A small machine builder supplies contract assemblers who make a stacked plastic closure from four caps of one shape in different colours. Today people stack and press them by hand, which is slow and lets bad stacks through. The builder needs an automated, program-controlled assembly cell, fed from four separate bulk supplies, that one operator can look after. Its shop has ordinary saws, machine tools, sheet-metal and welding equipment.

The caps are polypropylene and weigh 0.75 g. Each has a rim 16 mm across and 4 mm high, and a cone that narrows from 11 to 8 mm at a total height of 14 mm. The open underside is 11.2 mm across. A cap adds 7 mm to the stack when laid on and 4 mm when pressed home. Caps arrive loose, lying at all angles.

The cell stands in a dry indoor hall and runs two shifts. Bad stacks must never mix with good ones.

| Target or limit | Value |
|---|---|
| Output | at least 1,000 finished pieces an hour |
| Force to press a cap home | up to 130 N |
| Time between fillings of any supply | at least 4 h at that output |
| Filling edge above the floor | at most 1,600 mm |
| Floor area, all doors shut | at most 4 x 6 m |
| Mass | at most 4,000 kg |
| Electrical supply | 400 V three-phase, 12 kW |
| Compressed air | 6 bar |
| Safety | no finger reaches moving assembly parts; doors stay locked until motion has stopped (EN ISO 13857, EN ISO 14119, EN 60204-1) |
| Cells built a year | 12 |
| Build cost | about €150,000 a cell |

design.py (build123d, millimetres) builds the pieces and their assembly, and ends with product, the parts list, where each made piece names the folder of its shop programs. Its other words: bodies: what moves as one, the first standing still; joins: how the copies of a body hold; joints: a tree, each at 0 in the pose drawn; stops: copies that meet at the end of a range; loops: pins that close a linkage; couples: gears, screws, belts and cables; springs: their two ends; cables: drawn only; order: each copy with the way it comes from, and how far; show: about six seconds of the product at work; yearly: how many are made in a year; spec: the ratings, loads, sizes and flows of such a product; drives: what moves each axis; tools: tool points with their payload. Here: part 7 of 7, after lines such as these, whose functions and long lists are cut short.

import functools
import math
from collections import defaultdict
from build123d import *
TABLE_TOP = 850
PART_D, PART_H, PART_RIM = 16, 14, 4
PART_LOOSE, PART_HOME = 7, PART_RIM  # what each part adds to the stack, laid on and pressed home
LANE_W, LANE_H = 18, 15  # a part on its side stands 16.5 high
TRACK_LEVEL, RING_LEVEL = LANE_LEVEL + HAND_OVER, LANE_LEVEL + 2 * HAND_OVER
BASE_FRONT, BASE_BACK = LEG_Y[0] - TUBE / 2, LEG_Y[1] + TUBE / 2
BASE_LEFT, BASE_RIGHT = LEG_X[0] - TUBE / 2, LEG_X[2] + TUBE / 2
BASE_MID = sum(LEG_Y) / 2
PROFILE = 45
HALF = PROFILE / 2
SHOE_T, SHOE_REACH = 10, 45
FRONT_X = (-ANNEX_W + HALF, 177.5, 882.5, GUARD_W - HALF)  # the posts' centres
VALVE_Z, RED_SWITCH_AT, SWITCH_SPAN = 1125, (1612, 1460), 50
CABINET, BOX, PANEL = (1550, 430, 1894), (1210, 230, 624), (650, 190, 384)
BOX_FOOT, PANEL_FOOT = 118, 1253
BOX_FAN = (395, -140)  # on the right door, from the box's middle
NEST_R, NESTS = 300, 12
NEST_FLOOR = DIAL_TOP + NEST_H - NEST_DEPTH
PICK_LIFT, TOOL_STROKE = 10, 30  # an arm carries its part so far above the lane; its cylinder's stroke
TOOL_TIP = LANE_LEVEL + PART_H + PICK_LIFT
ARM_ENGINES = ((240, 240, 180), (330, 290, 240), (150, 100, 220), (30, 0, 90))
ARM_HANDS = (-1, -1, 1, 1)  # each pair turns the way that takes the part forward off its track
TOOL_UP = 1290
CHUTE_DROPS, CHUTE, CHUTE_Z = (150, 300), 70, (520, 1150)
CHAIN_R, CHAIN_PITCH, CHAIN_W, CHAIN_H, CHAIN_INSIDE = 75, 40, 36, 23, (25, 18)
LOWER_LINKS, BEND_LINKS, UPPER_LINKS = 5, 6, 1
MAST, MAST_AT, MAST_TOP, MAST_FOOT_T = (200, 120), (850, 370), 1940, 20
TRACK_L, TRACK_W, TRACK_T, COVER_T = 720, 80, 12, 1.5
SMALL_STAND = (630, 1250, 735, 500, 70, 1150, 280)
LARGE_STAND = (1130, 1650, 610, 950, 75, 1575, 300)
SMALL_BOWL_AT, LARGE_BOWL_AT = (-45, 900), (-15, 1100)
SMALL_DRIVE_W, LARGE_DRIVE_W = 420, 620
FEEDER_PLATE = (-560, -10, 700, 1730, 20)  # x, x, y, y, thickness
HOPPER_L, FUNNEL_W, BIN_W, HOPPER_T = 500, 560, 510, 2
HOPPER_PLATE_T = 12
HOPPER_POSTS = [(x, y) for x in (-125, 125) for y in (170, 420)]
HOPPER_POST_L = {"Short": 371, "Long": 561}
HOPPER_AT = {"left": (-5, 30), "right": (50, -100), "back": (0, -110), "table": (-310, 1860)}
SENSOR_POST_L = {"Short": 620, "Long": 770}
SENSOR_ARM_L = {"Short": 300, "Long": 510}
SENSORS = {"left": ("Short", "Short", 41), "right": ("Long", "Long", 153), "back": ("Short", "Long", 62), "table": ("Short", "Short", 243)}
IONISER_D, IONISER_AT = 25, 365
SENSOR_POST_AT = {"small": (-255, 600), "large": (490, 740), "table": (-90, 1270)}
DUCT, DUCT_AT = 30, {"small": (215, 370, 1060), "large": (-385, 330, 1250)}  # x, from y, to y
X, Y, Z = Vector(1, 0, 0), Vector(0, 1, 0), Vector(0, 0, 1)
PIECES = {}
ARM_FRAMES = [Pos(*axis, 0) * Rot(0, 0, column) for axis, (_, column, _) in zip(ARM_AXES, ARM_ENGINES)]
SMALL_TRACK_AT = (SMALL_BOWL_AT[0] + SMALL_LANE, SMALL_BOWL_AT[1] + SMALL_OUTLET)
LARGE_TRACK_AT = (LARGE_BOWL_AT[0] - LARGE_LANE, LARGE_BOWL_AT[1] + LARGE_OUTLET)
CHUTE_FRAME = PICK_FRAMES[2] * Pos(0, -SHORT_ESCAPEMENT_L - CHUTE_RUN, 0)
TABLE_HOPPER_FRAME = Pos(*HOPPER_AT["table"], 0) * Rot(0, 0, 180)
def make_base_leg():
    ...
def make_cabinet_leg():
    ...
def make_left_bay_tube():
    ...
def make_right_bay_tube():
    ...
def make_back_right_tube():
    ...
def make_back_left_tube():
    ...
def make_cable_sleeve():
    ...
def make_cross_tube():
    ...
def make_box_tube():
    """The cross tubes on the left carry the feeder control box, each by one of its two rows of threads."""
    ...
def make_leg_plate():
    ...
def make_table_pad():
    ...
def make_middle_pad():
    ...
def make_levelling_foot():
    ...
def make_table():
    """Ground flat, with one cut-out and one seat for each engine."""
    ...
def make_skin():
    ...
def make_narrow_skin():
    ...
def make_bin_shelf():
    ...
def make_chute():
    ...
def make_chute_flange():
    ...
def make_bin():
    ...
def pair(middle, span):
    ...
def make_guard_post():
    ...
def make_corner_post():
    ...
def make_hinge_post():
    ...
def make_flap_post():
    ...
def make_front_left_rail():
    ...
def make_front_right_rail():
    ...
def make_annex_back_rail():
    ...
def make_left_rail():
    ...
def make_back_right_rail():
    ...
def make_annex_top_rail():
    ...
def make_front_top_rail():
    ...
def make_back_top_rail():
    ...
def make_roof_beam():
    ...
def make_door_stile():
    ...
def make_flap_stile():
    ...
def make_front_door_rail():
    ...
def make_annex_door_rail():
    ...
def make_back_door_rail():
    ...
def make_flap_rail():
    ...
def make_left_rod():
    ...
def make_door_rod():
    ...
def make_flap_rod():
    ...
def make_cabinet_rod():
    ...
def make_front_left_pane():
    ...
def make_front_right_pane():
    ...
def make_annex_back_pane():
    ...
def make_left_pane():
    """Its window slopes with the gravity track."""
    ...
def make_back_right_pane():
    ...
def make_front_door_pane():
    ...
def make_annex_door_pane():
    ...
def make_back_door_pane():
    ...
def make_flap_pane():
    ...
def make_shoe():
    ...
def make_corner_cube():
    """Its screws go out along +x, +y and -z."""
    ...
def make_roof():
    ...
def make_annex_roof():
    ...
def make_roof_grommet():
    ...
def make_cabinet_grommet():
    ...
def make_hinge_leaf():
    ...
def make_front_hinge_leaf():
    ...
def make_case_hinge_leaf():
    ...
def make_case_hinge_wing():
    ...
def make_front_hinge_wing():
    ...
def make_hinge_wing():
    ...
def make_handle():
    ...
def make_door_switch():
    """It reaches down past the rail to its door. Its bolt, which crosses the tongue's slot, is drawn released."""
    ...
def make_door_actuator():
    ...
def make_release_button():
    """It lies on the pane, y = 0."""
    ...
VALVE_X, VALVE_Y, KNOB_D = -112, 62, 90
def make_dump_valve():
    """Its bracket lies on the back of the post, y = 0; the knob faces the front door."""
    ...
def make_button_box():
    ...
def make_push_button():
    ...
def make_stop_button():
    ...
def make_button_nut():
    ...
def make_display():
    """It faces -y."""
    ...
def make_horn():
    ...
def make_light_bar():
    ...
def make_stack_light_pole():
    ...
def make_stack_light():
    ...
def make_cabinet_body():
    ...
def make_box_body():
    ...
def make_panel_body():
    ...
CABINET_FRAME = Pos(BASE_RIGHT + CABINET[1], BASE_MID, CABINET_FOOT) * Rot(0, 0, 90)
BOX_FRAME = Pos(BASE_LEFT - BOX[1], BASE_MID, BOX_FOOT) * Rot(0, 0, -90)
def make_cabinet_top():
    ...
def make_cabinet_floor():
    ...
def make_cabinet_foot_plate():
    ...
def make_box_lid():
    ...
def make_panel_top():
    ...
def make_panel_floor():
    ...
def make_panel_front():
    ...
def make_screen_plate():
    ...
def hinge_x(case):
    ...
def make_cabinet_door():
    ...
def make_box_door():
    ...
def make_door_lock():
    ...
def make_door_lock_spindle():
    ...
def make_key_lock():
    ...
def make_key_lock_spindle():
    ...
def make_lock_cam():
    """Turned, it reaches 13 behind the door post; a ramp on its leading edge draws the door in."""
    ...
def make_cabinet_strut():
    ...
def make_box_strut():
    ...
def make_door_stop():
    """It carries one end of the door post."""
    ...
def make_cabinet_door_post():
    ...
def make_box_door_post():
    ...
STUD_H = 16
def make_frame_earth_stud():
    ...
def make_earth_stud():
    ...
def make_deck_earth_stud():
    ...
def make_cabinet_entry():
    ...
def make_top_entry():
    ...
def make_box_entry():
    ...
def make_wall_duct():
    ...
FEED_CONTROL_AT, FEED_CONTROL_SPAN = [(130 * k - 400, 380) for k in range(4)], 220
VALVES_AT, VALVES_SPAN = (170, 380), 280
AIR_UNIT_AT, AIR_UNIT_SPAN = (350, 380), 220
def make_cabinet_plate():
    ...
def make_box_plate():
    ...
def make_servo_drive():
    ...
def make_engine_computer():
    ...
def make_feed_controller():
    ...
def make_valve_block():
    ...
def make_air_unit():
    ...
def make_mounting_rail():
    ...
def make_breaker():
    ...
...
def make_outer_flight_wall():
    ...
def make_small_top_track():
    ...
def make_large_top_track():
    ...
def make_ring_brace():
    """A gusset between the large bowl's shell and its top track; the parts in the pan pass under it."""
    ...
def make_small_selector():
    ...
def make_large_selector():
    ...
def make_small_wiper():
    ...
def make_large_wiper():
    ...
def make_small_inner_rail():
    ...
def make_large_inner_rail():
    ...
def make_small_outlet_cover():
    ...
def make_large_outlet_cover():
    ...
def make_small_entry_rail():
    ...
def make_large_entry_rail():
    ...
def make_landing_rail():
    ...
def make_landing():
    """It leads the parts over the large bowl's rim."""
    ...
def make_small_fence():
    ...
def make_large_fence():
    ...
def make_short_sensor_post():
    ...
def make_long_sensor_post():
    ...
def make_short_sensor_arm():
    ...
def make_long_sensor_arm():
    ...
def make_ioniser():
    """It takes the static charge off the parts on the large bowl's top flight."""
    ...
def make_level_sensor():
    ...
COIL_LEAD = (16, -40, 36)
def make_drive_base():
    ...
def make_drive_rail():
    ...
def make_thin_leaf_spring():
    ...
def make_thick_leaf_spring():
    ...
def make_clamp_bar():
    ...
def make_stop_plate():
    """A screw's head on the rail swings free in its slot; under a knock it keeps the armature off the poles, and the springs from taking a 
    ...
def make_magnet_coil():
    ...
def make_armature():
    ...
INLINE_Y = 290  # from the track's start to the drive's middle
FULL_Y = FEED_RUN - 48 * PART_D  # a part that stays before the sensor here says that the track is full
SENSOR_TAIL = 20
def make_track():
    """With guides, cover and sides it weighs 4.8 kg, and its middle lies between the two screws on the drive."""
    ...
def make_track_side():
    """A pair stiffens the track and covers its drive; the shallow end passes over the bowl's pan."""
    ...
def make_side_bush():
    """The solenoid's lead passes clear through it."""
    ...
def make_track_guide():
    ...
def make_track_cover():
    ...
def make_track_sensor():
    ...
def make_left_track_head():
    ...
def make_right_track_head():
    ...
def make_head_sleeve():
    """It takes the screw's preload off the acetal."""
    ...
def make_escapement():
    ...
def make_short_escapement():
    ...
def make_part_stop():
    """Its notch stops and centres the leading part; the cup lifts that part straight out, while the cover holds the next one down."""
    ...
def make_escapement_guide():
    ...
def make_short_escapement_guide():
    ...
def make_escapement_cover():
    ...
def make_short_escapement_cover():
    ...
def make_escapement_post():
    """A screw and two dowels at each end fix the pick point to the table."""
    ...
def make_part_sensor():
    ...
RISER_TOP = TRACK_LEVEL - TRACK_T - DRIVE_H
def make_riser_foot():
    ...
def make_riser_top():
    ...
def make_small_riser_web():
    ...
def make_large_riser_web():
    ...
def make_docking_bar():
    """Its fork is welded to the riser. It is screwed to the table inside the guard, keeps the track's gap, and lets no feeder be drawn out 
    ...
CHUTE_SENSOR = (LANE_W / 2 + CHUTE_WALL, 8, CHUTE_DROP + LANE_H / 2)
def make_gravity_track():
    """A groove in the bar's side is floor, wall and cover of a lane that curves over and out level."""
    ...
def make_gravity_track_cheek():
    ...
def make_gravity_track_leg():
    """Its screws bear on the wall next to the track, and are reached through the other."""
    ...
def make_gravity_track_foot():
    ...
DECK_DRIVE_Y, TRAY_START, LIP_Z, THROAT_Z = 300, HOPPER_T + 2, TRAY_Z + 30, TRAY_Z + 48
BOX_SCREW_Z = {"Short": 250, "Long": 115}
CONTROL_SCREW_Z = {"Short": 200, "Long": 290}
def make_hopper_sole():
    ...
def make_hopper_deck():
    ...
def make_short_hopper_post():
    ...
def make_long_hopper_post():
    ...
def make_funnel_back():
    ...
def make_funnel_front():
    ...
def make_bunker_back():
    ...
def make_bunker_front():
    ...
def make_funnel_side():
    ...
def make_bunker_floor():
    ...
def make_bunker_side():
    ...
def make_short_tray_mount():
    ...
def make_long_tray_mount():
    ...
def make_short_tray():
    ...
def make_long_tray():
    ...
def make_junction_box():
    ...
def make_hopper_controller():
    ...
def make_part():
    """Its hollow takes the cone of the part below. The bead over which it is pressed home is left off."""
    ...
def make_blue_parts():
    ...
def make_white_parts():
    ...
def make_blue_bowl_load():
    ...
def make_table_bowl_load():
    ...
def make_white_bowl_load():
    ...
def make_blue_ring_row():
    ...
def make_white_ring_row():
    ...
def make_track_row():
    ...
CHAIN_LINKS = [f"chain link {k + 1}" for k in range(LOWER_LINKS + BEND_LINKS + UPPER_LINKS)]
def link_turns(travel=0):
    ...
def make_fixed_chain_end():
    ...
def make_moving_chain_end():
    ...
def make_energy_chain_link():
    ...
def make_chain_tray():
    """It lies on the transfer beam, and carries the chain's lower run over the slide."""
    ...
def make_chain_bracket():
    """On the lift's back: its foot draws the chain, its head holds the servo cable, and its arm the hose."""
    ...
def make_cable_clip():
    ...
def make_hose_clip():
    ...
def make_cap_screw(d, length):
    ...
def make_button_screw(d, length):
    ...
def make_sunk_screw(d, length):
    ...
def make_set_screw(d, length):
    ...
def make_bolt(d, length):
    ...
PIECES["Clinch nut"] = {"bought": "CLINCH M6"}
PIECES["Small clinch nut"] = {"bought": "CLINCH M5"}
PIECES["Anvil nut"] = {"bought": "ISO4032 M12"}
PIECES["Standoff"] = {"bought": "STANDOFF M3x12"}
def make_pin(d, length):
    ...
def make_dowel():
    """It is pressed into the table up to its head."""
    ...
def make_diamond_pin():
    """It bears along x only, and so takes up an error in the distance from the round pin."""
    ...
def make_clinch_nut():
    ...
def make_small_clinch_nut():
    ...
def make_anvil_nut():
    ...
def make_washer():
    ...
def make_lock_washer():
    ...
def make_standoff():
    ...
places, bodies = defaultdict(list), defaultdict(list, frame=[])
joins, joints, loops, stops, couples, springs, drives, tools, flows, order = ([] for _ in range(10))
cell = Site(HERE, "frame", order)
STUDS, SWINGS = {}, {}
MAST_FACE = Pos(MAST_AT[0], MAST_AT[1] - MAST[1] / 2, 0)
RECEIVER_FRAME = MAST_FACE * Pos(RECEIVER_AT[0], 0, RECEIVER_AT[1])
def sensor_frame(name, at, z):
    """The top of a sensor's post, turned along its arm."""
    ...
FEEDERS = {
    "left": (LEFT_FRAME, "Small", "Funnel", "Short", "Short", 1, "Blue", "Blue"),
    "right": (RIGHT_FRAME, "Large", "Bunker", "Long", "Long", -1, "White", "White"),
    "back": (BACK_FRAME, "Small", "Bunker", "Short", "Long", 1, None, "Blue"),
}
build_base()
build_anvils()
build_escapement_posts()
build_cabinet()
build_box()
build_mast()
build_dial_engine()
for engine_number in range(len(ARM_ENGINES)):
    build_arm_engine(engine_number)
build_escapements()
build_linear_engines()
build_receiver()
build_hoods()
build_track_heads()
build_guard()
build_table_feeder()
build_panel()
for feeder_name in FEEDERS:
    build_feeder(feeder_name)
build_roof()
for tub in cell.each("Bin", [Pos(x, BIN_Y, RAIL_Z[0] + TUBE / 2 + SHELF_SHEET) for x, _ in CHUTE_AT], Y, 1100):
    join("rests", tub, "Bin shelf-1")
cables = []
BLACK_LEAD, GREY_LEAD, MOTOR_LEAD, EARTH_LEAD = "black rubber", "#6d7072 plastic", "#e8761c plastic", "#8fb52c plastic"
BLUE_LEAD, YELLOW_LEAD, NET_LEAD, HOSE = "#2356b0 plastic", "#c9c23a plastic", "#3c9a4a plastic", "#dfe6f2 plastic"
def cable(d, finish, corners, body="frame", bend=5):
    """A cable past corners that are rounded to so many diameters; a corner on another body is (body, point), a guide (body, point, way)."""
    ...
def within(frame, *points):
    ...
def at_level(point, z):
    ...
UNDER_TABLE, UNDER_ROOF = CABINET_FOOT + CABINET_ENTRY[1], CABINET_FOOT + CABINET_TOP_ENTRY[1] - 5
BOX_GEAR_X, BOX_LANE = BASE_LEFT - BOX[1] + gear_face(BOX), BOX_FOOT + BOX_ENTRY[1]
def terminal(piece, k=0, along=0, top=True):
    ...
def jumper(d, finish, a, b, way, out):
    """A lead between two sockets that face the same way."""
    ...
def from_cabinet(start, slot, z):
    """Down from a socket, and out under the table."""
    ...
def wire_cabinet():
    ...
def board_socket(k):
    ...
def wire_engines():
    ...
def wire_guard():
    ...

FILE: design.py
def box_gear(along, z, out):
    return Vector(BOX_GEAR_X - out, BASE_MID - along, BOX_FOOT + z)


def into_box(end, slot, z=BOX_LANE + 8):
    """From the base through the box's back, and up into a socket."""
    y = BASE_MID + slot
    turn = [Vector(end.X, y, z)] if abs(y - end.Y) > 1 else []
    return [Vector(BASE_LEFT + 140, y, z), *turn, at_level(end, z), end]


def wire_box():
    under = FEED_CONTROL_AT[0][1] - FEED_CONTROL_SPAN / 2 + 10
    supplies = [
        (8, BLACK_LEAD, terminal("Small breaker", 1), box_gear(FEED_CONTROL_AT[3][0], under, 30), 60),
        (6, BLUE_LEAD, board_socket(5), box_gear(VALVES_AT[0] - 48, VALVES_AT[1] - VALVES_SPAN / 2 + 10, 35), 0),
        (6, NET_LEAD, terminal("Network switch", 0, 20), box_gear(VALVES_AT[0] + 31, VALVES_AT[1] - VALVES_SPAN / 2 + 10, 35), 40),
    ]
    for k, (d, finish, start, end, rise) in enumerate(supplies):
        first = [start, start + Z * rise, start + Vector(275, 0, rise)] if rise else [start, start + X * 270]
        lead = from_cabinet(first[-1], 60 + 15 * k, UNDER_TABLE - 25)
        way = into_box(end, end.Y - BASE_MID)
        cable(d, finish, [*first[:-1], *lead, Vector(way[0].X + 80, BASE_MID + 60 + 15 * k, UNDER_TABLE - 25), way[0] + X * 80, *way[1:]])
    tops = [box_gear(x, z + FEED_CONTROL_SPAN / 2 - 10, 55) for x, z in FEED_CONTROL_AT]
    for a, b in zip(tops, tops[1:]):
        jumper(8, BLACK_LEAD, a - Y * 20, b + Y * 20, Z, 50)
    nodes = [top + X * 25 for top in tops] + [box_gear(VALVES_AT[0] - 20, VALVES_AT[1] + VALVES_SPAN / 2 - 10, 30)]
    for a, b in zip(nodes, nodes[1:]):
        jumper(5, NET_LEAD, a - Y * 20, b + Y * 20, Z, 40)
    outlet, valves = box_gear(AIR_UNIT_AT[0] - 55, AIR_UNIT_AT[1] + 20, 30), box_gear(VALVES_AT[0] + 55, VALVES_AT[1] + 20, 30)
    cable(10, BLUE_LEAD, [outlet, valves])
    for side in (-1, 1):
        hub = Vector(BASE_LEFT - BOX[1] + 60, BASE_MID - side * BOX_FAN[0], BOX_FOOT + BOX[2] / 2 + side * BOX_FAN[1])
        socket = box_gear(FEED_CONTROL_AT[2 + (side > 0)][0], FEED_CONTROL_AT[0][1] - 80, 110)
        door = f"box {'right' if side > 0 else 'left'} door"
        hinge = Vector(hub.X + 10, BASE_MID - side * (hinge_x(BOX) - 20), hub.Z)
        cable(4, GREY_LEAD, [(door, hub), (door, hub + X * 18), hinge, at_level(hinge, BOX_FOOT + 60), at_level(socket - X * 25, BOX_FOOT + 60), socket - X * 25, socket], bend=4)
    # the air comes in along the floor, rises beside an arm engine to the dump valve, and goes through the receiver and back to the air unit
    supply, outlet = within(Pos(FRONT_X[2], PROFILE, VALVE_Z), *[(x, VALVE_Y, -52) for x in pair(VALVE_X, 10)])
    filled, drawn = within(RECEIVER_FRAME, *RECEIVER_PORTS)
    jumper(8, BLUE_LEAD, outlet, filled, -Z, 60)
    inlet = box_gear(AIR_UNIT_AT[0] + 55, AIR_UNIT_AT[1] + 20, 55)
    for side, port in ((-1, supply), (1, drawn)):
        down = within(ARM_FRAMES[1], (6 * side, -54, TABLE_TOP + 75), (6 * side, -54, UNDER_TABLE - 70))
        past = within(MAST_FACE, *[(MAST[0] / 2 + 35 + 6 * side, y, down[0].Z) for y in (-70, 110)])
        way = [port, at_level(port, down[0].Z), *past, *down]
        if side < 0:
            way += [Vector(down[1].X, BASE_MID + 400, down[1].Z), Vector(down[1].X, BASE_MID + 400, 4), Vector(BASE_RIGHT + CABINET[1] + 700, BASE_MID + 400, 4)]
        else:
            way += [Vector(BASE_LEFT + 300, 380, down[1].Z), *into_box(at_level(inlet - Y * 45, BOX_LANE + 60), -195, BOX_LANE)[:-1], inlet - Y * 45, inlet]
        cable(8, BLUE_LEAD, way)


def wire_earth():
    start, stud = terminal("Terminals", 1, 68, False), STUDS["cabinet right"]
    cable(5, EARTH_LEAD, [start, start - Z * 60, stud + Vector(-60, -110, 160), stud + Vector(0, -50, 0), stud])
    start, stud = terminal("Terminals", 0, -20, False), STUDS["frame"]
    lead = [start, start - Z * 60, *from_cabinet(start + Vector(260, 0, -60), stud.Y - BASE_MID, UNDER_TABLE - 25)]
    cable(6, EARTH_LEAD, [*lead, at_level(lead[-1], stud.Z), stud])
    start, stud = box_gear(FEED_CONTROL_AT[0][0] - 30, FEED_CONTROL_AT[0][1] + FEED_CONTROL_SPAN / 2 - 10, 90), STUDS["box left"]
    cable(4, EARTH_LEAD, [start, start + Z * 40, Vector(start.X, start.Y + 60, start.Z + 40), stud + Vector(0, -50, 40), stud - Y * 40, stud])
    for kind, frame in (("cabinet", CABINET_FRAME), ("box", BOX_FRAME)):
        along, inward = (p - frame.position for p in within(frame, (1, 0, 0), (0, 1, 0)))
        for side, way in (("right", -along), ("left", along)):
            door, stud = f"{kind} {side} door", STUDS[f"{kind} {side}"]
            cable(4, EARTH_LEAD, [stud, stud + way * 45, stud + way * 80 - Z * 70, (door, STUDS[door] + inward * 35), (door, STUDS[door])])
    for name, stud in STUDS.items():
        if name in (*FEEDERS, "table"):
            posts, hopper = ("Short", TABLE_HOPPER_FRAME) if name == "table" else (FEEDERS[name][3], FEEDERS[name][0])
            bend = stud + Z * (HOPPER_PLATE_T + BOX_SCREW_Z[posts] - STUD_H)
            cable(4, EARTH_LEAD, [stud, bend, bend + (within(hopper, (0, 30, 0))[0] - hopper.position)])


def wire_feeder(k, name, hopper, posts, side, bowl, size, sensor, lead, full, ducted=None):
    """hopper, bowl and sensor are the frames of the hopper's foot, of the bowl drive's foot and of the sensor's arm; full is the way from the track sensor."""
    x, z = side * (HOPPER_POSTS[2][0] + HALF + 66), HOPPER_PLATE_T + BOX_SCREW_Z[posts] - 71.5
    low, middle = (60 if z > 100 else 18), (HOPPER_POSTS[2][1] + HOPPER_POSTS[3][1]) / 2

    def gland(n, dx=0):
        return within(hopper, (x + dx, middle + 60 * n, low), (x + dx, middle + 60 * n, z))

    end = box_gear(FEED_CONTROL_AT[k][0], FEED_CONTROL_AT[k][1] - FEED_CONTROL_SPAN / 2 + 10, 80)
    cable(8, BLACK_LEAD, [*into_box(end, (190, 100, 140, 10)[k])[::-1], *lead, *gland(-1, -4)], bend=4)
    control_y, control_z, deck = HOPPER_POSTS[0][1] - HALF - 36, HOPPER_PLATE_T + CONTROL_SCREW_Z[posts], 2 * HOPPER_PLATE_T + HOPPER_POST_L[posts]
    loop = within(hopper, (x + side * 70, middle - 60, low), (x + side * 60, 40, 30), (side * 70, 10, 30), (0, control_y, 30), (0, control_y, control_z - 120))
    cable(7, BLUE_LEAD if size == "Large" else BLACK_LEAD, [*gland(0)[::-1], *loop], bend=12)
    over = [(0, control_y, control_z + 75), (0, control_y, control_z + 115), (190, control_y, control_z + 115), (190, control_y, deck + COIL_LEAD[2])]
    cable(6, BLUE_LEAD if size == "Large" else BLACK_LEAD, within(hopper, *over, *[(end, DECK_DRIVE_Y + COIL_LEAD[1], deck + COIL_LEAD[2]) for end in (190, COIL_LEAD[0])]), bend=8)
    mass = (SMALL_DRIVE_W if size == "Small" else LARGE_DRIVE_W) / 2 - 35
    round_posts = within(hopper, (x + side * 25, HOPPER_L + 30, 45))
    plug = within(bowl, (mass - 40, -mass - 90, 68), (mass - 40, -mass - 16, 68))
    aside = [] if ducted else within(bowl, (-mass - 60, mass, 45), (-mass - 60, -mass - 90, 45))
    cable(7, BLACK_LEAD, [*gland(1, -4)[::-1], *round_posts, *aside, *plug], bend=8)
    arm_l, post_l, over_arm = SENSOR_ARM_L[SENSORS[name][1]], SENSOR_POST_L[SENSORS[name][0]], SHOE_T + 22
    down = within(sensor, (arm_l - 50, 0, over_arm), (arm_l - 70, 0, over_arm), (arm_l - 110, 19, over_arm), (-42, 19, over_arm), (-42, 8, 25 - post_l))
    past = within(sensor, (-36, -50, 25 - post_l)) if name == "left" else []
    cable(5, YELLOW_LEAD, [*down, *past, round_posts[0] + Z * 10, *gland(1, 4)], bend=6)
    if name == "right":
        down = within(sensor, (IONISER_AT - 14, 0, over_arm), (-42, 0, over_arm), (-42, 0, 40 - post_l))
        cable(5, GREY_LEAD, [*down, round_posts[0] + Z * 20, *gland(1)], bend=6)
    cable(4, YELLOW_LEAD, [*full, *([] if ducted else [round_posts[0] + Z * 20]), *gland(-1 if ducted else 1)], bend=6)
    if ducted:
        cable(5, YELLOW_LEAD, [*ducted, *gland(-1, 5)], bend=6)


def wire_feeders():
    inside = BASE_LEFT + 140
    for k, name in ((3, "left"), (2, "right"), (1, "back")):
        frame, size, _, posts, _, side, _, _ = FEEDERS[name]
        small = size == "Small"
        stand, bowl_at, track_at = (SMALL_STAND, SMALL_BOWL_AT, SMALL_TRACK_AT) if small else (LARGE_STAND, LARGE_BOWL_AT, LARGE_TRACK_AT)
        (x, near, far), z = DUCT_AT[size.lower()], stand[2] + DUCT / 2
        edge = [(stand[0] / 2 + 30, stand[1], 4), (stand[0] / 2 + 30, far + 34, 4), (stand[0] / 2 + 30, far + 34, z), (x - 6, far + 34, z)] if small else [(x - 6, stand[1] + 330, 4), (x - 6, stand[1] + 330, z)]
        bow = [] if small else [(x + 70, 70, z), (x + 220, 30, z)]
        drop = Vector(inside + 40, 390 - 30 * k, BOX_LANE + 8)
        lead = [drop, at_level(drop, 4), *within(frame, *edge, (x - 6, near - 50, z), *bow)]
        gland_x, gland_y, gland_z = track_at[0] + TRACK_W / 2, track_at[1] + INLINE_Y + COIL_LEAD[1], RISER_TOP + COIL_LEAD[2]
        down = [(gland_x + 45, gland_y, gland_z), (gland_x + 45, far + 20, z + 120)] if small else [(x + 6, gland_y, gland_z), (x + 6, gland_y, z)]
        ducted = within(frame, (track_at[0] + COIL_LEAD[0], gland_y, gland_z), *down, *[(x + 6, far + 25, z)] * small, (x + 6, near - 40, z), *[(a + 10, b + 14, c) for a, b, c in bow])
        tail = (track_at[0] + TRACK_W / 2 + SENSOR_TAIL, track_at[1] + FULL_Y, TRACK_LEVEL + LANE_H / 2)
        beside = [tail, (gland_x + 45, tail[1], tail[2]), (gland_x + 45, gland_y + 10, tail[2]), (gland_x + 45, gland_y + 10, gland_z - 40)]
        full = within(frame, *beside, *[(a, b + 10, c + 6) for a, b, c in [down[-1], *[(x + 4, far + 25, z)] * small, (x + 4, near - 50, z), *bow]])
        sensor = frame * sensor_frame(name, SENSOR_POST_AT[size.lower()], stand[2])
        wire_feeder(k, name, frame * Pos(*HOPPER_AT[name], stand[2]), posts, side, frame * Pos(*bowl_at, stand[2]), size, sensor, lead, full, ducted)
    top, y, x = TABLE_TOP + FEEDER_PLATE[4], BASE_BACK - 130, FEEDER_PLATE[0] - 25
    lead = [Vector(inside + 40, y, BOX_LANE + 8), Vector(x, y, BOX_LANE + 8), Vector(x, y, top - 60), Vector(x, y + 195, top + 60)]
    x, y, z = CHUTE_SENSOR[0] + SENSOR_TAIL, CHUTE_SENSOR[1], TRACK_LEVEL + CHUTE_SENSOR[2]
    full = [*within(CHUTE_FRAME, (x, y, z), (x + 25, y, z), (x + 25, y, top + 30), (-20, y, top + 30)), Vector(-125, 1215, top + 30)]
    wire_feeder(0, "table", TABLE_HOPPER_FRAME * Pos(0, 0, top), "Short", 1, Pos(*TABLE_BOWL_AT, top), "Small", sensor_frame("table", SENSOR_POST_AT["table"], top), lead, full)


wire_cabinet()
wire_engines()
wire_guard()
wire_box()
wire_feeders()
wire_earth()

# One cycle in two halves: in each, one arm of a pair picks while the other sets its part on the stack, and the press and the unloader
# work; then the arms change places and the dial moves on by one nest. The feeders' swing is slowed to one a move
# A nest gets three parts, which the press drives home with up to 500 N, and then the fourth, which the lift seats with up to 150 N.
# The lift takes the finished piece to the good chute or, if a force or a vacuum was wrong, to the reject chute.
CHANGED, ROUND = {}, {}
for engine_number, ((station, _, pick), hand) in enumerate(zip(ARM_ENGINES, ARM_HANDS), 1):
    swing = hand * (station + 180 - pick) % 360
    for arm_name, turn in ((f"lower arm {engine_number}", swing), (f"upper arm {engine_number}", 360 - swing)):
        CHANGED[arm_name], ROUND[arm_name] = hand * turn, hand * 360
NEST_STEP = 360 / NESTS
PRESS_DOWN = NEST_FLOOR + PART_H + 2 * PART_HOME - TOOL_UP
LIFT_DOWN = NEST_FLOOR + PART_H + 3 * PART_HOME - CUP_PROUD - TOOL_UP
PLACE_DOWN = [NEST_FLOOR + PART_H + below - TOOL_TIP for below in (0, PART_LOOSE, 2 * PART_HOME + PART_LOOSE, 2 * PART_LOOSE)]  # engine 3 brings the last part


def tools_down(picking, placing):
    return {f"{side} tool {k}": depth for k, place in enumerate(PLACE_DOWN, 1) for side, depth in ((picking, -PICK_LIFT), (placing, place))}


PRESSING = {"press": PRESS_DOWN, "lift": LIFT_DOWN}
ALL_UP = dict.fromkeys([*PRESSING, *tools_down("lower", "upper")], 0)
CYCLE = [
    ({**PRESSING, **tools_down("lower", "upper")}, 0.6),
    (ALL_UP, 0.5),
    ({**CHANGED, "dial": NEST_STEP, "transfer": -CHUTE_DROPS[0]}, 1.2),
    ({"transfer": 0}, 0.6),
    ({**PRESSING, **tools_down("upper", "lower")}, 0.6),
    (ALL_UP, 0.5),
    ({**ROUND, "dial": 2 * NEST_STEP, "transfer": -CHUTE_DROPS[1]}, 1.2),
    ({"transfer": 0}, 0.8),
]


def chain_pose(travel):
    settling = (CHAIN_LINKS[0], CHAIN_LINKS[len(CHAIN_LINKS) // 2])
    return {name: round(turn - drawn, 3) for name, turn, drawn in zip(CHAIN_LINKS, link_turns(travel), link_turns()) if name not in settling}


def link_by_link(pose, move, seconds):
    """A move of the transfer, with a step for each link that rolls off the tray or onto it."""
    start, end = pose["transfer"], move["transfer"]
    shares = [(-(2 * k + 1) * CHAIN_PITCH - start) / (end - start) for k in range(LOWER_LINKS)]
    shares = [0, *sorted(share for share in shares if 0 < share < 1), 1]
    times = [seconds * math.acos(1 - 2 * share) / math.pi for share in shares]
    parts = [{name: round(pose[name] + (to - pose[name]) * share, 3) for name, to in move.items()} for share in shares[1:]]
    return [{"move": {**part, **chain_pose(part["transfer"])}, "seconds": round(b - a, 2), "steady": True} for part, a, b in zip(parts, times, times[1:])]


def run_cycle():
    steps, pose = [], defaultdict(float)
    for k, (move, seconds) in enumerate(CYCLE):
        move = {**move, **{name: swing * (-1) ** k for name, swing in SWINGS.items()}}
        steps += link_by_link(pose, move, seconds) if "transfer" in move else [{"move": move, "seconds": seconds}]
        pose.update(move)
    return steps


show = run_cycle()

if __name__ == "__main__":
    assembly = Compound(
        children=[
            *[at * make_base_leg() for at in places["Base leg"]],  # Base leg
            *[at * make_cabinet_leg() for at in places["Cabinet leg"]],  # Cabinet leg
            *[at * make_left_bay_tube() for at in places["Left bay tube"]],  # Left bay tube
            *[at * make_right_bay_tube() for at in places["Right bay tube"]],  # Right bay tube
            *[at * make_back_right_tube() for at in places["Back right tube"]],  # Back right tube
            *[at * make_back_left_tube() for at in places["Back left tube"]],  # Back left tube
            *[at * make_cable_sleeve() for at in places["Cable sleeve"]],  # Cable sleeve
            *[at * make_cross_tube() for at in places["Cross tube"]],  # Cross tube
            *[at * make_box_tube() for at in places["Box tube"]],  # Box tube
            *[at * make_leg_plate() for at in places["Leg plate"]],  # Leg plate
            *[at * make_table_pad() for at in places["Table pad"]],  # Table pad
            *[at * make_middle_pad() for at in places["Middle pad"]],  # Middle pad
            *[at * make_levelling_foot() for at in places["Levelling foot"]],  # Levelling foot
            *[at * make_table() for at in places["Table"]],  # Table
            *[at * make_skin() for at in places["Skin"]],  # Skin
            *[at * make_narrow_skin() for at in places["Narrow skin"]],  # Narrow skin
            *[at * make_bin_shelf() for at in places["Bin shelf"]],  # Bin shelf

            *[at * make_chute() for at in places["Chute"]],  # Chute
            *[at * make_chute_flange() for at in places["Chute flange"]],  # Chute flange
            *[at * make_bin() for at in places["Bin"]],  # Bin
            *[at * make_guard_post() for at in places["Guard post"]],  # Guard post
            *[at * make_corner_post() for at in places["Corner post"]],  # Corner post
            *[at * make_hinge_post() for at in places["Hinge post"]],  # Hinge post
            *[at * make_flap_post() for at in places["Flap post"]],  # Flap post
            *[at * make_front_left_rail() for at in places["Front left rail"]],  # Front left rail
            *[at * make_front_right_rail() for at in places["Front right rail"]],  # Front right rail
            *[at * make_annex_back_rail() for at in places["Annex back rail"]],  # Annex back rail
            *[at * make_left_rail() for at in places["Left rail"]],  # Left rail
            *[at * make_back_right_rail() for at in places["Back right rail"]],  # Back right rail
            *[at * make_annex_top_rail() for at in places["Annex top rail"]],  # Annex top rail
            *[at * make_front_top_rail() for at in places["Front top rail"]],  # Front top rail
            *[at * make_back_top_rail() for at in places["Back top rail"]],  # Back top rail
            *[at * make_roof_beam() for at in places["Roof beam"]],  # Roof beam
            *[at * make_door_stile() for at in places["Door stile"]],  # Door stile
            *[at * make_flap_stile() for at in places["Flap stile"]],  # Flap stile
            *[at * make_front_door_rail() for at in places["Front door rail"]],  # Front door rail
            *[at * make_annex_door_rail() for at in places["Annex door rail"]],  # Annex door rail
            *[at * make_back_door_rail() for at in places["Back door rail"]],  # Back door rail
            *[at * make_flap_rail() for at in places["Flap rail"]],  # Flap rail
            *[at * make_left_rod() for at in places["Left rod"]],  # Left rod
            *[at * make_door_rod() for at in places["Door rod"]],  # Door rod
            *[at * make_flap_rod() for at in places["Flap rod"]],  # Flap rod
            *[at * make_cabinet_rod() for at in places["Cabinet rod"]],  # Cabinet rod
            *[at * make_front_left_pane() for at in places["Front left pane"]],  # Front left pane
            *[at * make_front_right_pane() for at in places["Front right pane"]],  # Front right pane
            *[at * make_annex_back_pane() for at in places["Annex back pane"]],  # Annex back pane
            *[at * make_left_pane() for at in places["Left pane"]],  # Left pane
            *[at * make_back_right_pane() for at in places["Back right pane"]],  # Back right pane
            *[at * make_front_door_pane() for at in places["Front door pane"]],  # Front door pane
            *[at * make_annex_door_pane() for at in places["Annex door pane"]],  # Annex door pane
            *[at * make_back_door_pane() for at in places["Back door pane"]],  # Back door pane
            *[at * make_flap_pane() for at in places["Flap pane"]],  # Flap pane
            *[at * make_shoe() for at in places["Shoe"]],  # Shoe
            *[at * make_corner_cube() for at in places["Corner cube"]],  # Corner cube
            *[at * make_roof() for at in places["Roof"]],  # Roof
            *[at * make_annex_roof() for at in places["Annex roof"]],  # Annex roof
            *[at * make_roof_grommet() for at in places["Roof grommet"]],  # Roof grommet
            *[at * make_cabinet_grommet() for at in places["Cabinet grommet"]],  # Cabinet grommet
            *[at * make_hinge_leaf() for at in places["Hinge leaf"]],  # Hinge leaf
            *[at * make_front_hinge_leaf() for at in places["Front hinge leaf"]],  # Front hinge leaf
            *[at * make_case_hinge_leaf() for at in places["Case hinge leaf"]],  # Case hinge leaf
            *[at * make_case_hinge_wing() for at in places["Case hinge wing"]],  # Case hinge wing
            *[at * make_front_hinge_wing() for at in places["Front hinge wing"]],  # Front hinge wing
            *[at * make_hinge_wing() for at in places["Hinge wing"]],  # Hinge wing
            *[at * make_handle() for at in places["Handle"]],  # Handle
            *[at * make_door_switch() for at in places["Door switch"]],  # Door switch
            *[at * make_door_actuator() for at in places["Door actuator"]],  # Door actuator
            *[at * make_release_button() for at in places["Release button"]],  # Release button
            *[at * make_dump_valve() for at in places["Dump valve"]],  # Dump valve
            *[at * make_button_box() for at in places["Button box"]],  # Button box
            *[at * make_push_button() for at in places["Push button"]],  # Push button
            *[at * make_stop_button() for at in places["Stop button"]],  # Stop button
            *[at * make_button_nut() for at in places["Button nut"]],  # Button nut
            *[at * make_display() for at in places["Display"]],  # Display
            *[at * make_horn() for at in places["Horn"]],  # Horn
            *[at * make_light_bar() for at in places["Light bar"]],  # Light bar
            *[at * make_stack_light_pole() for at in places["Stack light pole"]],  # Stack light pole
            *[at * make_stack_light() for at in places["Stack light"]],  # Stack light
            *[at * make_cabinet_body() for at in places["Cabinet body"]],  # Cabinet body
            *[at * make_box_body() for at in places["Box body"]],  # Box body
            *[at * make_panel_body() for at in places["Panel body"]],  # Panel body
            *[at * make_cabinet_top() for at in places["Cabinet top"]],  # Cabinet top
            *[at * make_cabinet_floor() for at in places["Cabinet floor"]],  # Cabinet floor
            *[at * make_cabinet_foot_plate() for at in places["Cabinet foot plate"]],  # Cabinet foot plate
            *[at * make_box_lid() for at in places["Box lid"]],  # Box lid
            *[at * make_panel_top() for at in places["Panel top"]],  # Panel top
            *[at * make_panel_floor() for at in places["Panel floor"]],  # Panel floor
            *[at * make_panel_front() for at in places["Panel front"]],  # Panel front
            *[at * make_screen_plate() for at in places["Screen plate"]],  # Screen plate
            *[at * make_cabinet_door() for at in places["Cabinet door"]],  # Cabinet door
            *[at * make_box_door() for at in places["Box door"]],  # Box door
            *[at * make_door_lock() for at in places["Door lock"]],  # Door lock
            *[at * make_door_lock_spindle() for at in places["Door lock spindle"]],  # Door lock spindle
            *[at * make_key_lock() for at in places["Key lock"]],  # Key lock
            *[at * make_key_lock_spindle() for at in places["Key lock spindle"]],  # Key lock spindle
            *[at * make_lock_cam() for at in places["Lock cam"]],  # Lock cam
            *[at * make_cabinet_strut() for at in places["Cabinet strut"]],  # Cabinet strut
            *[at * make_box_strut() for at in places["Box strut"]],  # Box strut
            *[at * make_door_stop() for at in places["Door stop"]],  # Door stop
            *[at * make_cabinet_door_post() for at in places["Cabinet door post"]],  # Cabinet door post
            *[at * make_box_door_post() for at in places["Box door post"]],  # Box door post
            *[at * make_frame_earth_stud() for at in places["Frame earth stud"]],  # Frame earth stud
            *[at * make_earth_stud() for at in places["Earth stud"]],  # Earth stud
            *[at * make_deck_earth_stud() for at in places["Deck earth stud"]],  # Deck earth stud
            *[at * make_cabinet_entry() for at in places["Cabinet entry"]],  # Cabinet entry
            *[at * make_top_entry() for at in places["Top entry"]],  # Top entry
            *[at * make_box_entry() for at in places["Box entry"]],  # Box entry
            *[at * make_wall_duct() for at in places["Wall duct"]],  # Wall duct
            *[at * make_cabinet_plate() for at in places["Cabinet plate"]],  # Cabinet plate
            *[at * make_box_plate() for at in places["Box plate"]],  # Box plate
            *[at * make_servo_drive() for at in places["Servo drive"]],  # Servo drive
            *[at * make_engine_computer() for at in places["Engine computer"]],  # Engine computer
            *[at * make_feed_controller() for at in places["Feed controller"]],  # Feed controller
            *[at * make_valve_block() for at in places["Valve block"]],  # Valve block
            *[at * make_air_unit() for at in places["Air unit"]],  # Air unit
            *[at * make_mounting_rail() for at in places["Mounting rail"]],  # Mounting rail
            *[at * make_breaker() for at in places["Breaker"]],  # Breaker
            *[at * make_small_breaker() for at in places["Small breaker"]],  # Small breaker
            *[at * make_fuse_block() for at in places["Fuse block"]],  # Fuse block
            *[at * make_contactor() for at in places["Contactor"]],  # Contactor
            *[at * make_power_supply() for at in places["Power supply"]],  # Power supply
            *[at * make_safety_controller() for at in places["Safety controller"]],  # Safety controller
            *[at * make_network_switch() for at in places["Network switch"]],  # Network switch
            *[at * make_signal_module() for at in places["Signal module"]],  # Signal module
            *[at * make_terminals() for at in places["Terminals"]],  # Terminals
            *[at * make_filter_fan() for at in places["Filter fan"]],  # Filter fan
            *[at * make_isolator() for at in places["Isolator"]],  # Isolator
            *[at * make_screen() for at in places["Screen"]],  # Screen
            *[at * make_mains_gland() for at in places["Mains gland"]],  # Mains gland
            *[at * make_gland_nut() for at in places["Gland nut"]],  # Gland nut
            *[at * make_interface_board() for at in places["Interface board"]],  # Interface board
            *[at * make_panel_post() for at in places["Panel post"]],  # Panel post
            *[at * make_panel_arm() for at in places["Panel arm"]],  # Panel arm
            *[at * make_panel_root() for at in places["Panel root"]],  # Panel root
            *[at * make_panel_flange() for at in places["Panel flange"]],  # Panel flange
            *[at * make_arm_engine_base() for at in places["Arm engine base"]],  # Arm engine base
            *[at * make_arm_column() for at in places["Arm column"]],  # Arm column
            *[at * make_column_cover() for at in places["Column cover"]],  # Column cover
            *[at * make_column_cap() for at in places["Column cap"]],  # Column cap
            *[at * make_column_shelf() for at in places["Column shelf"]],  # Column shelf
            *[at * make_slide_engine_base() for at in places["Slide engine base"]],  # Slide engine base
            *[at * make_column_plug() for at in places["Column plug"]],  # Column plug
            *[at * make_slide_column() for at in places["Slide column"]],  # Slide column
            *[at * make_dial_engine_base() for at in places["Dial engine base"]],  # Dial engine base
            *[at * make_pedestal() for at in places["Pedestal"]],  # Pedestal
            *[at * make_pedestal_top() for at in places["Pedestal top"]],  # Pedestal top
            *[at * make_mast() for at in places["Mast"]],  # Mast
            *[at * make_mast_foot() for at in places["Mast foot"]],  # Mast foot
            *[at * make_mast_plug() for at in places["Mast plug"]],  # Mast plug
            *[at * make_mast_grommet() for at in places["Mast grommet"]],  # Mast grommet
            *[at * make_air_receiver() for at in places["Air receiver"]],  # Air receiver
            *[at * make_check_bar() for at in places["Check bar"]],  # Check bar
            *[at * make_cup_sensor() for at in places["Cup sensor"]],  # Cup sensor
            *[at * make_motor_80() for at in places["Motor 80"]],  # Motor 80
            *[at * make_rotor_80() for at in places["Rotor 80"]],  # Rotor 80
            *[at * make_motor_60() for at in places["Motor 60"]],  # Motor 60
            *[at * make_rotor_60() for at in places["Rotor 60"]],  # Rotor 60
            *[at * make_arm_coupling() for at in places["Arm coupling"]],  # Arm coupling
            *[at * make_slide_coupling() for at in places["Slide coupling"]],  # Slide coupling
            *[at * make_dial_coupling() for at in places["Dial coupling"]],  # Dial coupling
            *[at * make_spindle_housing() for at in places["Spindle housing"]],  # Spindle housing
            *[at * make_sleeve_bearing() for at in places["Sleeve bearing"]],  # Sleeve bearing
            *[at * make_arm_spindle() for at in places["Arm spindle"]],  # Arm spindle
            *[at * make_spindle_seal() for at in places["Spindle seal"]],  # Spindle seal
            *[at * make_lantern_ring() for at in places["Lantern ring"]],  # Lantern ring
            *[at * make_seal_spacer() for at in places["Seal spacer"]],  # Seal spacer
            *[at * make_arm() for at in places["Arm"]],  # Arm
            *[at * make_motor_hood() for at in places["Motor hood"]],  # Motor hood
            *[at * make_motor_plate() for at in places["Motor plate"]],  # Motor plate
            *[at * make_tool_cylinder() for at in places["Tool cylinder"]],  # Tool cylinder
            *[at * make_tool_rod() for at in places["Tool rod"]],  # Tool rod
            *[at * make_suction_cup() for at in places["Suction cup"]],  # Suction cup
            *[at * make_elbow() for at in places["Elbow"]],  # Elbow
            *[at * make_dial_housing() for at in places["Dial housing"]],  # Dial housing
            *[at * make_gearhead() for at in places["Gearhead"]],  # Gearhead
            *[at * make_planet_carrier() for at in places["Planet carrier"]],  # Planet carrier
            *[at * make_sun_pinion() for at in places["Sun pinion"]],  # Sun pinion
            *[at * make_outer_ring() for at in places["Outer ring"]],  # Outer ring
            *[at * make_inner_ring() for at in places["Inner ring"]],  # Inner ring
            *[at * make_dial_hub() for at in places["Dial hub"]],  # Dial hub
            *[at * make_dial() for at in places["Dial"]],  # Dial
            *[at * make_anvil() for at in places["Anvil"]],  # Anvil
            *[at * make_nest() for at in places["Nest"]],  # Nest
            *[at * make_short_slide_base() for at in places["Short slide base"]],  # Short slide base
            *[at * make_long_slide_base() for at in places["Long slide base"]],  # Long slide base
            *[at * make_transfer_beam() for at in places["Transfer beam"]],  # Transfer beam
            *[at * make_short_rail() for at in places["Short rail"]],  # Short rail
            *[at * make_long_rail() for at in places["Long rail"]],  # Long rail
            *[at * make_runner() for at in places["Runner"]],  # Runner
            *[at * make_carriage() for at in places["Carriage"]],  # Carriage
            *[at * make_short_ball_screw() for at in places["Short ball screw"]],  # Short ball screw
            *[at * make_long_ball_screw() for at in places["Long ball screw"]],  # Long ball screw
            *[at * make_short_ball_nut() for at in places["Short ball nut"]],  # Short ball nut
            *[at * make_long_ball_nut() for at in places["Long ball nut"]],  # Long ball nut
            *[at * make_end_block() for at in places["End block"]],  # End block
            *[at * make_buffer() for at in places["Buffer"]],  # Buffer
            *[at * make_bearing_cap() for at in places["Bearing cap"]],  # Bearing cap
            *[at * make_motor_block() for at in places["Motor block"]],  # Motor block
            *[at * make_bearing_outer_ring() for at in places["Bearing outer ring"]],  # Bearing outer ring
            *[at * make_bearing_inner_ring() for at in places["Bearing inner ring"]],  # Bearing inner ring
            *[at * make_thrust_outer_ring() for at in places["Thrust outer ring"]],  # Thrust outer ring
            *[at * make_thrust_inner_ring() for at in places["Thrust inner ring"]],  # Thrust inner ring
            *[at * make_lock_nut() for at in places["Lock nut"]],  # Lock nut
            *[at * make_tool_holder() for at in places["Tool holder"]],  # Tool holder
            *[at * make_ram() for at in places["Ram"]],  # Ram
            *[at * make_pick_tube() for at in places["Pick tube"]],  # Pick tube
            *[at * make_chain_tray() for at in places["Chain tray"]],  # Chain tray
            *[at * make_chain_bracket() for at in places["Chain bracket"]],  # Chain bracket
            *[at * make_fixed_chain_end() for at in places["Fixed chain end"]],  # Fixed chain end
            *[at * make_energy_chain_link() for at in places["Energy chain link"]],  # Energy chain link
            *[at * make_moving_chain_end() for at in places["Moving chain end"]],  # Moving chain end
            *[at * make_cable_clip() for at in places["Cable clip"]],  # Cable clip
            *[at * make_hose_clip() for at in places["Hose clip"]],  # Hose clip
            *[at * make_small_stand_top() for at in places["Small stand top"]],  # Small stand top
            *[at * make_large_stand_top() for at in places["Large stand top"]],  # Large stand top
            *[at * make_small_stand_leg() for at in places["Small stand leg"]],  # Small stand leg
            *[at * make_small_side_rail() for at in places["Small side rail"]],  # Small side rail
            *[at * make_small_end_rail() for at in places["Small end rail"]],  # Small end rail
            *[at * make_large_stand_leg() for at in places["Large stand leg"]],  # Large stand leg
            *[at * make_large_side_rail() for at in places["Large side rail"]],  # Large side rail
            *[at * make_large_end_rail() for at in places["Large end rail"]],  # Large end rail
            *[at * make_foot_plate() for at in places["Foot plate"]],  # Foot plate
            *[at * make_small_skirt() for at in places["Small skirt"]],  # Small skirt
            *[at * make_large_skirt() for at in places["Large skirt"]],  # Large skirt
            *[at * make_small_duct() for at in places["Small duct"]],  # Small duct
            *[at * make_large_duct() for at in places["Large duct"]],  # Large duct
            *[at * make_duct_bush() for at in places["Duct bush"]],  # Duct bush
            *[at * make_feeder_plate() for at in places["Feeder plate"]],  # Feeder plate
            *[at * make_small_bowl_drive() for at in places["Small bowl drive"]],  # Small bowl drive
            *[at * make_small_bowl_mount() for at in places["Small bowl mount"]],  # Small bowl mount
            *[at * make_large_bowl_drive() for at in places["Large bowl drive"]],  # Large bowl drive
            *[at * make_large_bowl_mount() for at in places["Large bowl mount"]],  # Large bowl mount
            *[at * make_small_bowl() for at in places["Small bowl"]],  # Small bowl
            *[at * make_large_bowl() for at in places["Large bowl"]],  # Large bowl
            *[at * make_small_return_guide() for at in places["Small return guide"]],  # Small return guide
            *[at * make_large_return_guide() for at in places["Large return guide"]],  # Large return guide
            *[at * make_ramp() for at in places["Ramp"]],  # Ramp
            *[at * make_small_bowl_floor() for at in places["Small bowl floor"]],  # Small bowl floor
            *[at * make_large_bowl_floor() for at in places["Large bowl floor"]],  # Large bowl floor
            *[at * make_small_return_pan() for at in places["Small return pan"]],  # Small return pan
            *[at * make_large_return_pan() for at in places["Large return pan"]],  # Large return pan
            *[at * make_large_pan_wall() for at in places["Large pan wall"]],  # Large pan wall
            *[at * make_balance_weight() for at in places["Balance weight"]],  # Balance weight
            *[at * make_bowl_boss() for at in places["Bowl boss"]],  # Bowl boss
            *[at * make_small_flight() for at in places["Small flight"]],  # Small flight
            *[at * make_large_flight() for at in places["Large flight"]],  # Large flight
            *[at * make_outer_flight() for at in places["Outer flight"]],  # Outer flight
            *[at * make_outer_flight_wall() for at in places["Outer flight wall"]],  # Outer flight wall
            *[at * make_small_top_track() for at in places["Small top track"]],  # Small top track
            *[at * make_large_top_track() for at in places["Large top track"]],  # Large top track
            *[at * make_ring_brace() for at in places["Ring brace"]],  # Ring brace
            *[at * make_small_selector() for at in places["Small selector"]],  # Small selector
            *[at * make_large_selector() for at in places["Large selector"]],  # Large selector
            *[at * make_small_wiper() for at in places["Small wiper"]],  # Small wiper
            *[at * make_large_wiper() for at in places["Large wiper"]],  # Large wiper
            *[at * make_small_inner_rail() for at in places["Small inner rail"]],  # Small inner rail
            *[at * make_large_inner_rail() for at in places["Large inner rail"]],  # Large inner rail
            *[at * make_small_outlet_cover() for at in places["Small outlet cover"]],  # Small outlet cover
            *[at * make_large_outlet_cover() for at in places["Large outlet cover"]],  # Large outlet cover
            *[at * make_small_entry_rail() for at in places["Small entry rail"]],  # Small entry rail
            *[at * make_large_entry_rail() for at in places["Large entry rail"]],  # Large entry rail
            *[at * make_landing_rail() for at in places["Landing rail"]],  # Landing rail
            *[at * make_landing() for at in places["Landing"]],  # Landing
            *[at * make_small_fence() for at in places["Small fence"]],  # Small fence
            *[at * make_large_fence() for at in places["Large fence"]],  # Large fence
            *[at * make_short_sensor_post() for at in places["Short sensor post"]],  # Short sensor post
            *[at * make_long_sensor_post() for at in places["Long sensor post"]],  # Long sensor post
            *[at * make_short_sensor_arm() for at in places["Short sensor arm"]],  # Short sensor arm
            *[at * make_long_sensor_arm() for at in places["Long sensor arm"]],  # Long sensor arm
            *[at * make_ioniser() for at in places["Ioniser"]],  # Ioniser
            *[at * make_level_sensor() for at in places["Level sensor"]],  # Level sensor
            *[at * make_drive_base() for at in places["Drive base"]],  # Drive base
            *[at * make_drive_rail() for at in places["Drive rail"]],  # Drive rail
            *[at * make_thin_leaf_spring() for at in places["Thin leaf spring"]],  # Thin leaf spring
            *[at * make_thick_leaf_spring() for at in places["Thick leaf spring"]],  # Thick leaf spring
            *[at * make_clamp_bar() for at in places["Clamp bar"]],  # Clamp bar
            *[at * make_stop_plate() for at in places["Stop plate"]],  # Stop plate
            *[at * make_magnet_coil() for at in places["Magnet coil"]],  # Magnet coil
            *[at * make_armature() for at in places["Armature"]],  # Armature
            *[at * make_track() for at in places["Track"]],  # Track
            *[at * make_track_side() for at in places["Track side"]],  # Track side
            *[at * make_side_bush() for at in places["Side bush"]],  # Side bush
            *[at * make_track_guide() for at in places["Track guide"]],  # Track guide
            *[at * make_track_cover() for at in places["Track cover"]],  # Track cover
            *[at * make_track_sensor() for at in places["Track sensor"]],  # Track sensor
            *[at * make_left_track_head() for at in places["Left track head"]],  # Left track head
            *[at * make_right_track_head() for at in places["Right track head"]],  # Right track head
            *[at * make_head_sleeve() for at in places["Head sleeve"]],  # Head sleeve
            *[at * make_escapement() for at in places["Escapement"]],  # Escapement
            *[at * make_short_escapement() for at in places["Short escapement"]],  # Short escapement
            *[at * make_part_stop() for at in places["Part stop"]],  # Part stop
            *[at * make_escapement_guide() for at in places["Escapement guide"]],  # Escapement guide
            *[at * make_short_escapement_guide() for at in places["Short escapement guide"]],  # Short escapement guide
            *[at * make_escapement_cover() for at in places["Escapement cover"]],  # Escapement cover
            *[at * make_short_escapement_cover() for at in places["Short escapement cover"]],  # Short escapement cover
            *[at * make_escapement_post() for at in places["Escapement post"]],  # Escapement post
            *[at * make_part_sensor() for at in places["Part sensor"]],  # Part sensor
            *[at * make_riser_foot() for at in places["Riser foot"]],  # Riser foot
            *[at * make_riser_top() for at in places["Riser top"]],  # Riser top
            *[at * make_small_riser_web() for at in places["Small riser web"]],  # Small riser web
            *[at * make_large_riser_web() for at in places["Large riser web"]],  # Large riser web
            *[at * make_docking_bar() for at in places["Docking bar"]],  # Docking bar
            *[at * make_gravity_track() for at in places["Gravity track"]],  # Gravity track
            *[at * make_gravity_track_cheek() for at in places["Gravity track cheek"]],  # Gravity track cheek
            *[at * make_gravity_track_leg() for at in places["Gravity track leg"]],  # Gravity track leg
            *[at * make_gravity_track_foot() for at in places["Gravity track foot"]],  # Gravity track foot
            *[at * make_hopper_sole() for at in places["Hopper sole"]],  # Hopper sole
            *[at * make_hopper_deck() for at in places["Hopper deck"]],  # Hopper deck
            *[at * make_short_hopper_post() for at in places["Short hopper post"]],  # Short hopper post
            *[at * make_long_hopper_post() for at in places["Long hopper post"]],  # Long hopper post
            *[at * make_funnel_back() for at in places["Funnel back"]],  # Funnel back
            *[at * make_funnel_front() for at in places["Funnel front"]],  # Funnel front
            *[at * make_bunker_back() for at in places["Bunker back"]],  # Bunker back
            *[at * make_bunker_front() for at in places["Bunker front"]],  # Bunker front
            *[at * make_funnel_side() for at in places["Funnel side"]],  # Funnel side
            *[at * make_bunker_floor() for at in places["Bunker floor"]],  # Bunker floor
            *[at * make_bunker_side() for at in places["Bunker side"]],  # Bunker side
            *[at * make_short_tray_mount() for at in places["Short tray mount"]],  # Short tray mount
            *[at * make_long_tray_mount() for at in places["Long tray mount"]],  # Long tray mount
            *[at * make_short_tray() for at in places["Short tray"]],  # Short tray
            *[at * make_long_tray() for at in places["Long tray"]],  # Long tray
            *[at * make_junction_box() for at in places["Junction box"]],  # Junction box
            *[at * make_hopper_controller() for at in places["Hopper controller"]],  # Hopper controller
            *[at * make_part() for at in places["Part"]],  # Part
            *[at * make_blue_parts() for at in places["Blue parts"]],  # Blue parts
            *[at * make_white_parts() for at in places["White parts"]],  # White parts
            *[at * make_blue_bowl_load() for at in places["Blue bowl load"]],  # Blue bowl load
            *[at * make_table_bowl_load() for at in places["Table bowl load"]],  # Table bowl load
            *[at * make_white_bowl_load() for at in places["White bowl load"]],  # White bowl load
            *[at * make_blue_ring_row() for at in places["Blue ring row"]],  # Blue ring row
            *[at * make_white_ring_row() for at in places["White ring row"]],  # White ring row
            *[at * make_track_row() for at in places["Track row"]],  # Track row
            *[at * make_clinch_nut() for at in places["Clinch nut"]],  # Clinch nut
            *[at * make_small_clinch_nut() for at in places["Small clinch nut"]],  # Small clinch nut
            *[at * make_anvil_nut() for at in places["Anvil nut"]],  # Anvil nut
            *[at * make_standoff() for at in places["Standoff"]],  # Standoff
            *[at * make_dowel() for at in places["Dowel"]],  # Dowel
            *[at * make_diamond_pin() for at in places["Diamond pin"]],  # Diamond pin
            *[at * make_washer() for at in places["Washer"]],  # Washer
            *[at * make_lock_washer() for at in places["Lock washer"]],  # Lock washer
            *[at * make_sunk_screw(12, 45) for at in places["Sunk screw M12x45"]],  # Sunk screw M12x45
            *[at * make_sunk_screw(12, 40) for at in places["Sunk screw M12x40"]],  # Sunk screw M12x40
            *[at * make_button_screw(5, 10) for at in places["Button screw M5x10"]],  # Button screw M5x10
            *[at * make_cap_screw(8, 20) for at in places["Cap screw M8x20"]],  # Cap screw M8x20
            *[at * make_cap_screw(12, 50) for at in places["Cap screw M12x50"]],  # Cap screw M12x50
            *[at * make_bolt(12, 40) for at in places["Bolt M12x40"]],  # Bolt M12x40
            *[at * make_pin(5, 20) for at in places["Pin 5x20"]],  # Pin 5x20
            *[at * make_cap_screw(8, 50) for at in places["Cap screw M8x50"]],  # Cap screw M8x50
            *[at * make_button_screw(6, 10) for at in places["Button screw M6x10"]],  # Button screw M6x10
            *[at * make_cap_screw(5, 8) for at in places["Cap screw M5x8"]],  # Cap screw M5x8
            *[at * make_button_screw(5, 6) for at in places["Button screw M5x6"]],  # Button screw M5x6
            *[at * make_cap_screw(3, 6) for at in places["Cap screw M3x6"]],  # Cap screw M3x6
            *[at * make_cap_screw(6, 16) for at in places["Cap screw M6x16"]],  # Cap screw M6x16
            *[at * make_cap_screw(6, 10) for at in places["Cap screw M6x10"]],  # Cap screw M6x10
            *[at * make_sunk_screw(6, 25) for at in places["Sunk screw M6x25"]],  # Sunk screw M6x25
            *[at * make_button_screw(6, 12) for at in places["Button screw M6x12"]],  # Button screw M6x12
            *[at * make_cap_screw(12, 45) for at in places["Cap screw M12x45"]],  # Cap screw M12x45
            *[at * make_button_screw(5, 16) for at in places["Button screw M5x16"]],  # Button screw M5x16
            *[at * make_cap_screw(6, 20) for at in places["Cap screw M6x20"]],  # Cap screw M6x20
            *[at * make_cap_screw(5, 20) for at in places["Cap screw M5x20"]],  # Cap screw M5x20
            *[at * make_pin(10, 30) for at in places["Pin 10x30"]],  # Pin 10x30
            *[at * make_cap_screw(8, 30) for at in places["Cap screw M8x30"]],  # Cap screw M8x30
            *[at * make_cap_screw(5, 35) for at in places["Cap screw M5x35"]],  # Cap screw M5x35
            *[at * make_sunk_screw(5, 35) for at in places["Sunk screw M5x35"]],  # Sunk screw M5x35
            *[at * make_cap_screw(6, 25) for at in places["Cap screw M6x25"]],  # Cap screw M6x25
            *[at * make_set_screw(4, 6) for at in places["Set screw M4x6"]],  # Set screw M4x6
            *[at * make_pin(10, 40) for at in places["Pin 10x40"]],  # Pin 10x40
            *[at * make_cap_screw(8, 40) for at in places["Cap screw M8x40"]],  # Cap screw M8x40
            *[at * make_sunk_screw(3, 12) for at in places["Sunk screw M3x12"]],  # Sunk screw M3x12
            *[at * make_sunk_screw(6, 40) for at in places["Sunk screw M6x40"]],  # Sunk screw M6x40

            *[at * make_button_screw(4, 25) for at in places["Button screw M4x25"]],  # Button screw M4x25
            *[at * make_cap_screw(6, 50) for at in places["Cap screw M6x50"]],  # Cap screw M6x50
            *[at * make_sunk_screw(6, 30) for at in places["Sunk screw M6x30"]],  # Sunk screw M6x30
            *[at * make_cap_screw(4, 16) for at in places["Cap screw M4x16"]],  # Cap screw M4x16
            *[at * make_sunk_screw(5, 25) for at in places["Sunk screw M5x25"]],  # Sunk screw M5x25
            *[at * make_cap_screw(6, 40) for at in places["Cap screw M6x40"]],  # Cap screw M6x40
            *[at * make_button_screw(6, 16) for at in places["Button screw M6x16"]],  # Button screw M6x16
            *[at * make_cap_screw(6, 30) for at in places["Cap screw M6x30"]],  # Cap screw M6x30
            *[at * make_sunk_screw(8, 25) for at in places["Sunk screw M8x25"]],  # Sunk screw M8x25
            *[at * make_cap_screw(8, 60) for at in places["Cap screw M8x60"]],  # Cap screw M8x60
            *[at * make_button_screw(8, 30) for at in places["Button screw M8x30"]],  # Button screw M8x30
            *[at * make_button_screw(6, 25) for at in places["Button screw M6x25"]],  # Button screw M6x25
            *[at * make_cap_screw(8, 25) for at in places["Cap screw M8x25"]],  # Cap screw M8x25
            *[at * make_pin(5, 16) for at in places["Pin 5x16"]],  # Pin 5x16
            *[at * make_cap_screw(6, 12) for at in places["Cap screw M6x12"]],  # Cap screw M6x12
            *[at * make_cap_screw(12, 55) for at in places["Cap screw M12x55"]],  # Cap screw M12x55
            *[at * make_bolt(16, 60) for at in places["Bolt M16x60"]],  # Bolt M16x60
            *[at * make_sunk_screw(8, 30) for at in places["Sunk screw M8x30"]],  # Sunk screw M8x30
            *[at * make_button_screw(5, 12) for at in places["Thread lock screw M5x12"]],  # Thread lock screw M5x12
        ]
    )

product = {
    "name": "CNC assembly cell with four bowl feeders",
    "yearly": 12,
    "pieces": PIECES,
    "bodies": dict(bodies),
    "joins": joins,
    "joints": joints,
    "loops": loops,
    "stops": stops,
    "couples": couples,
    "springs": springs,
    "drives": drives,
    "tools": tools,
    "cables": cables,
    "order": order,
    "show": show,
    "spec": {"grams": 3_000_000, "volts": 400, "watts": 12000, "flows": flows},
}
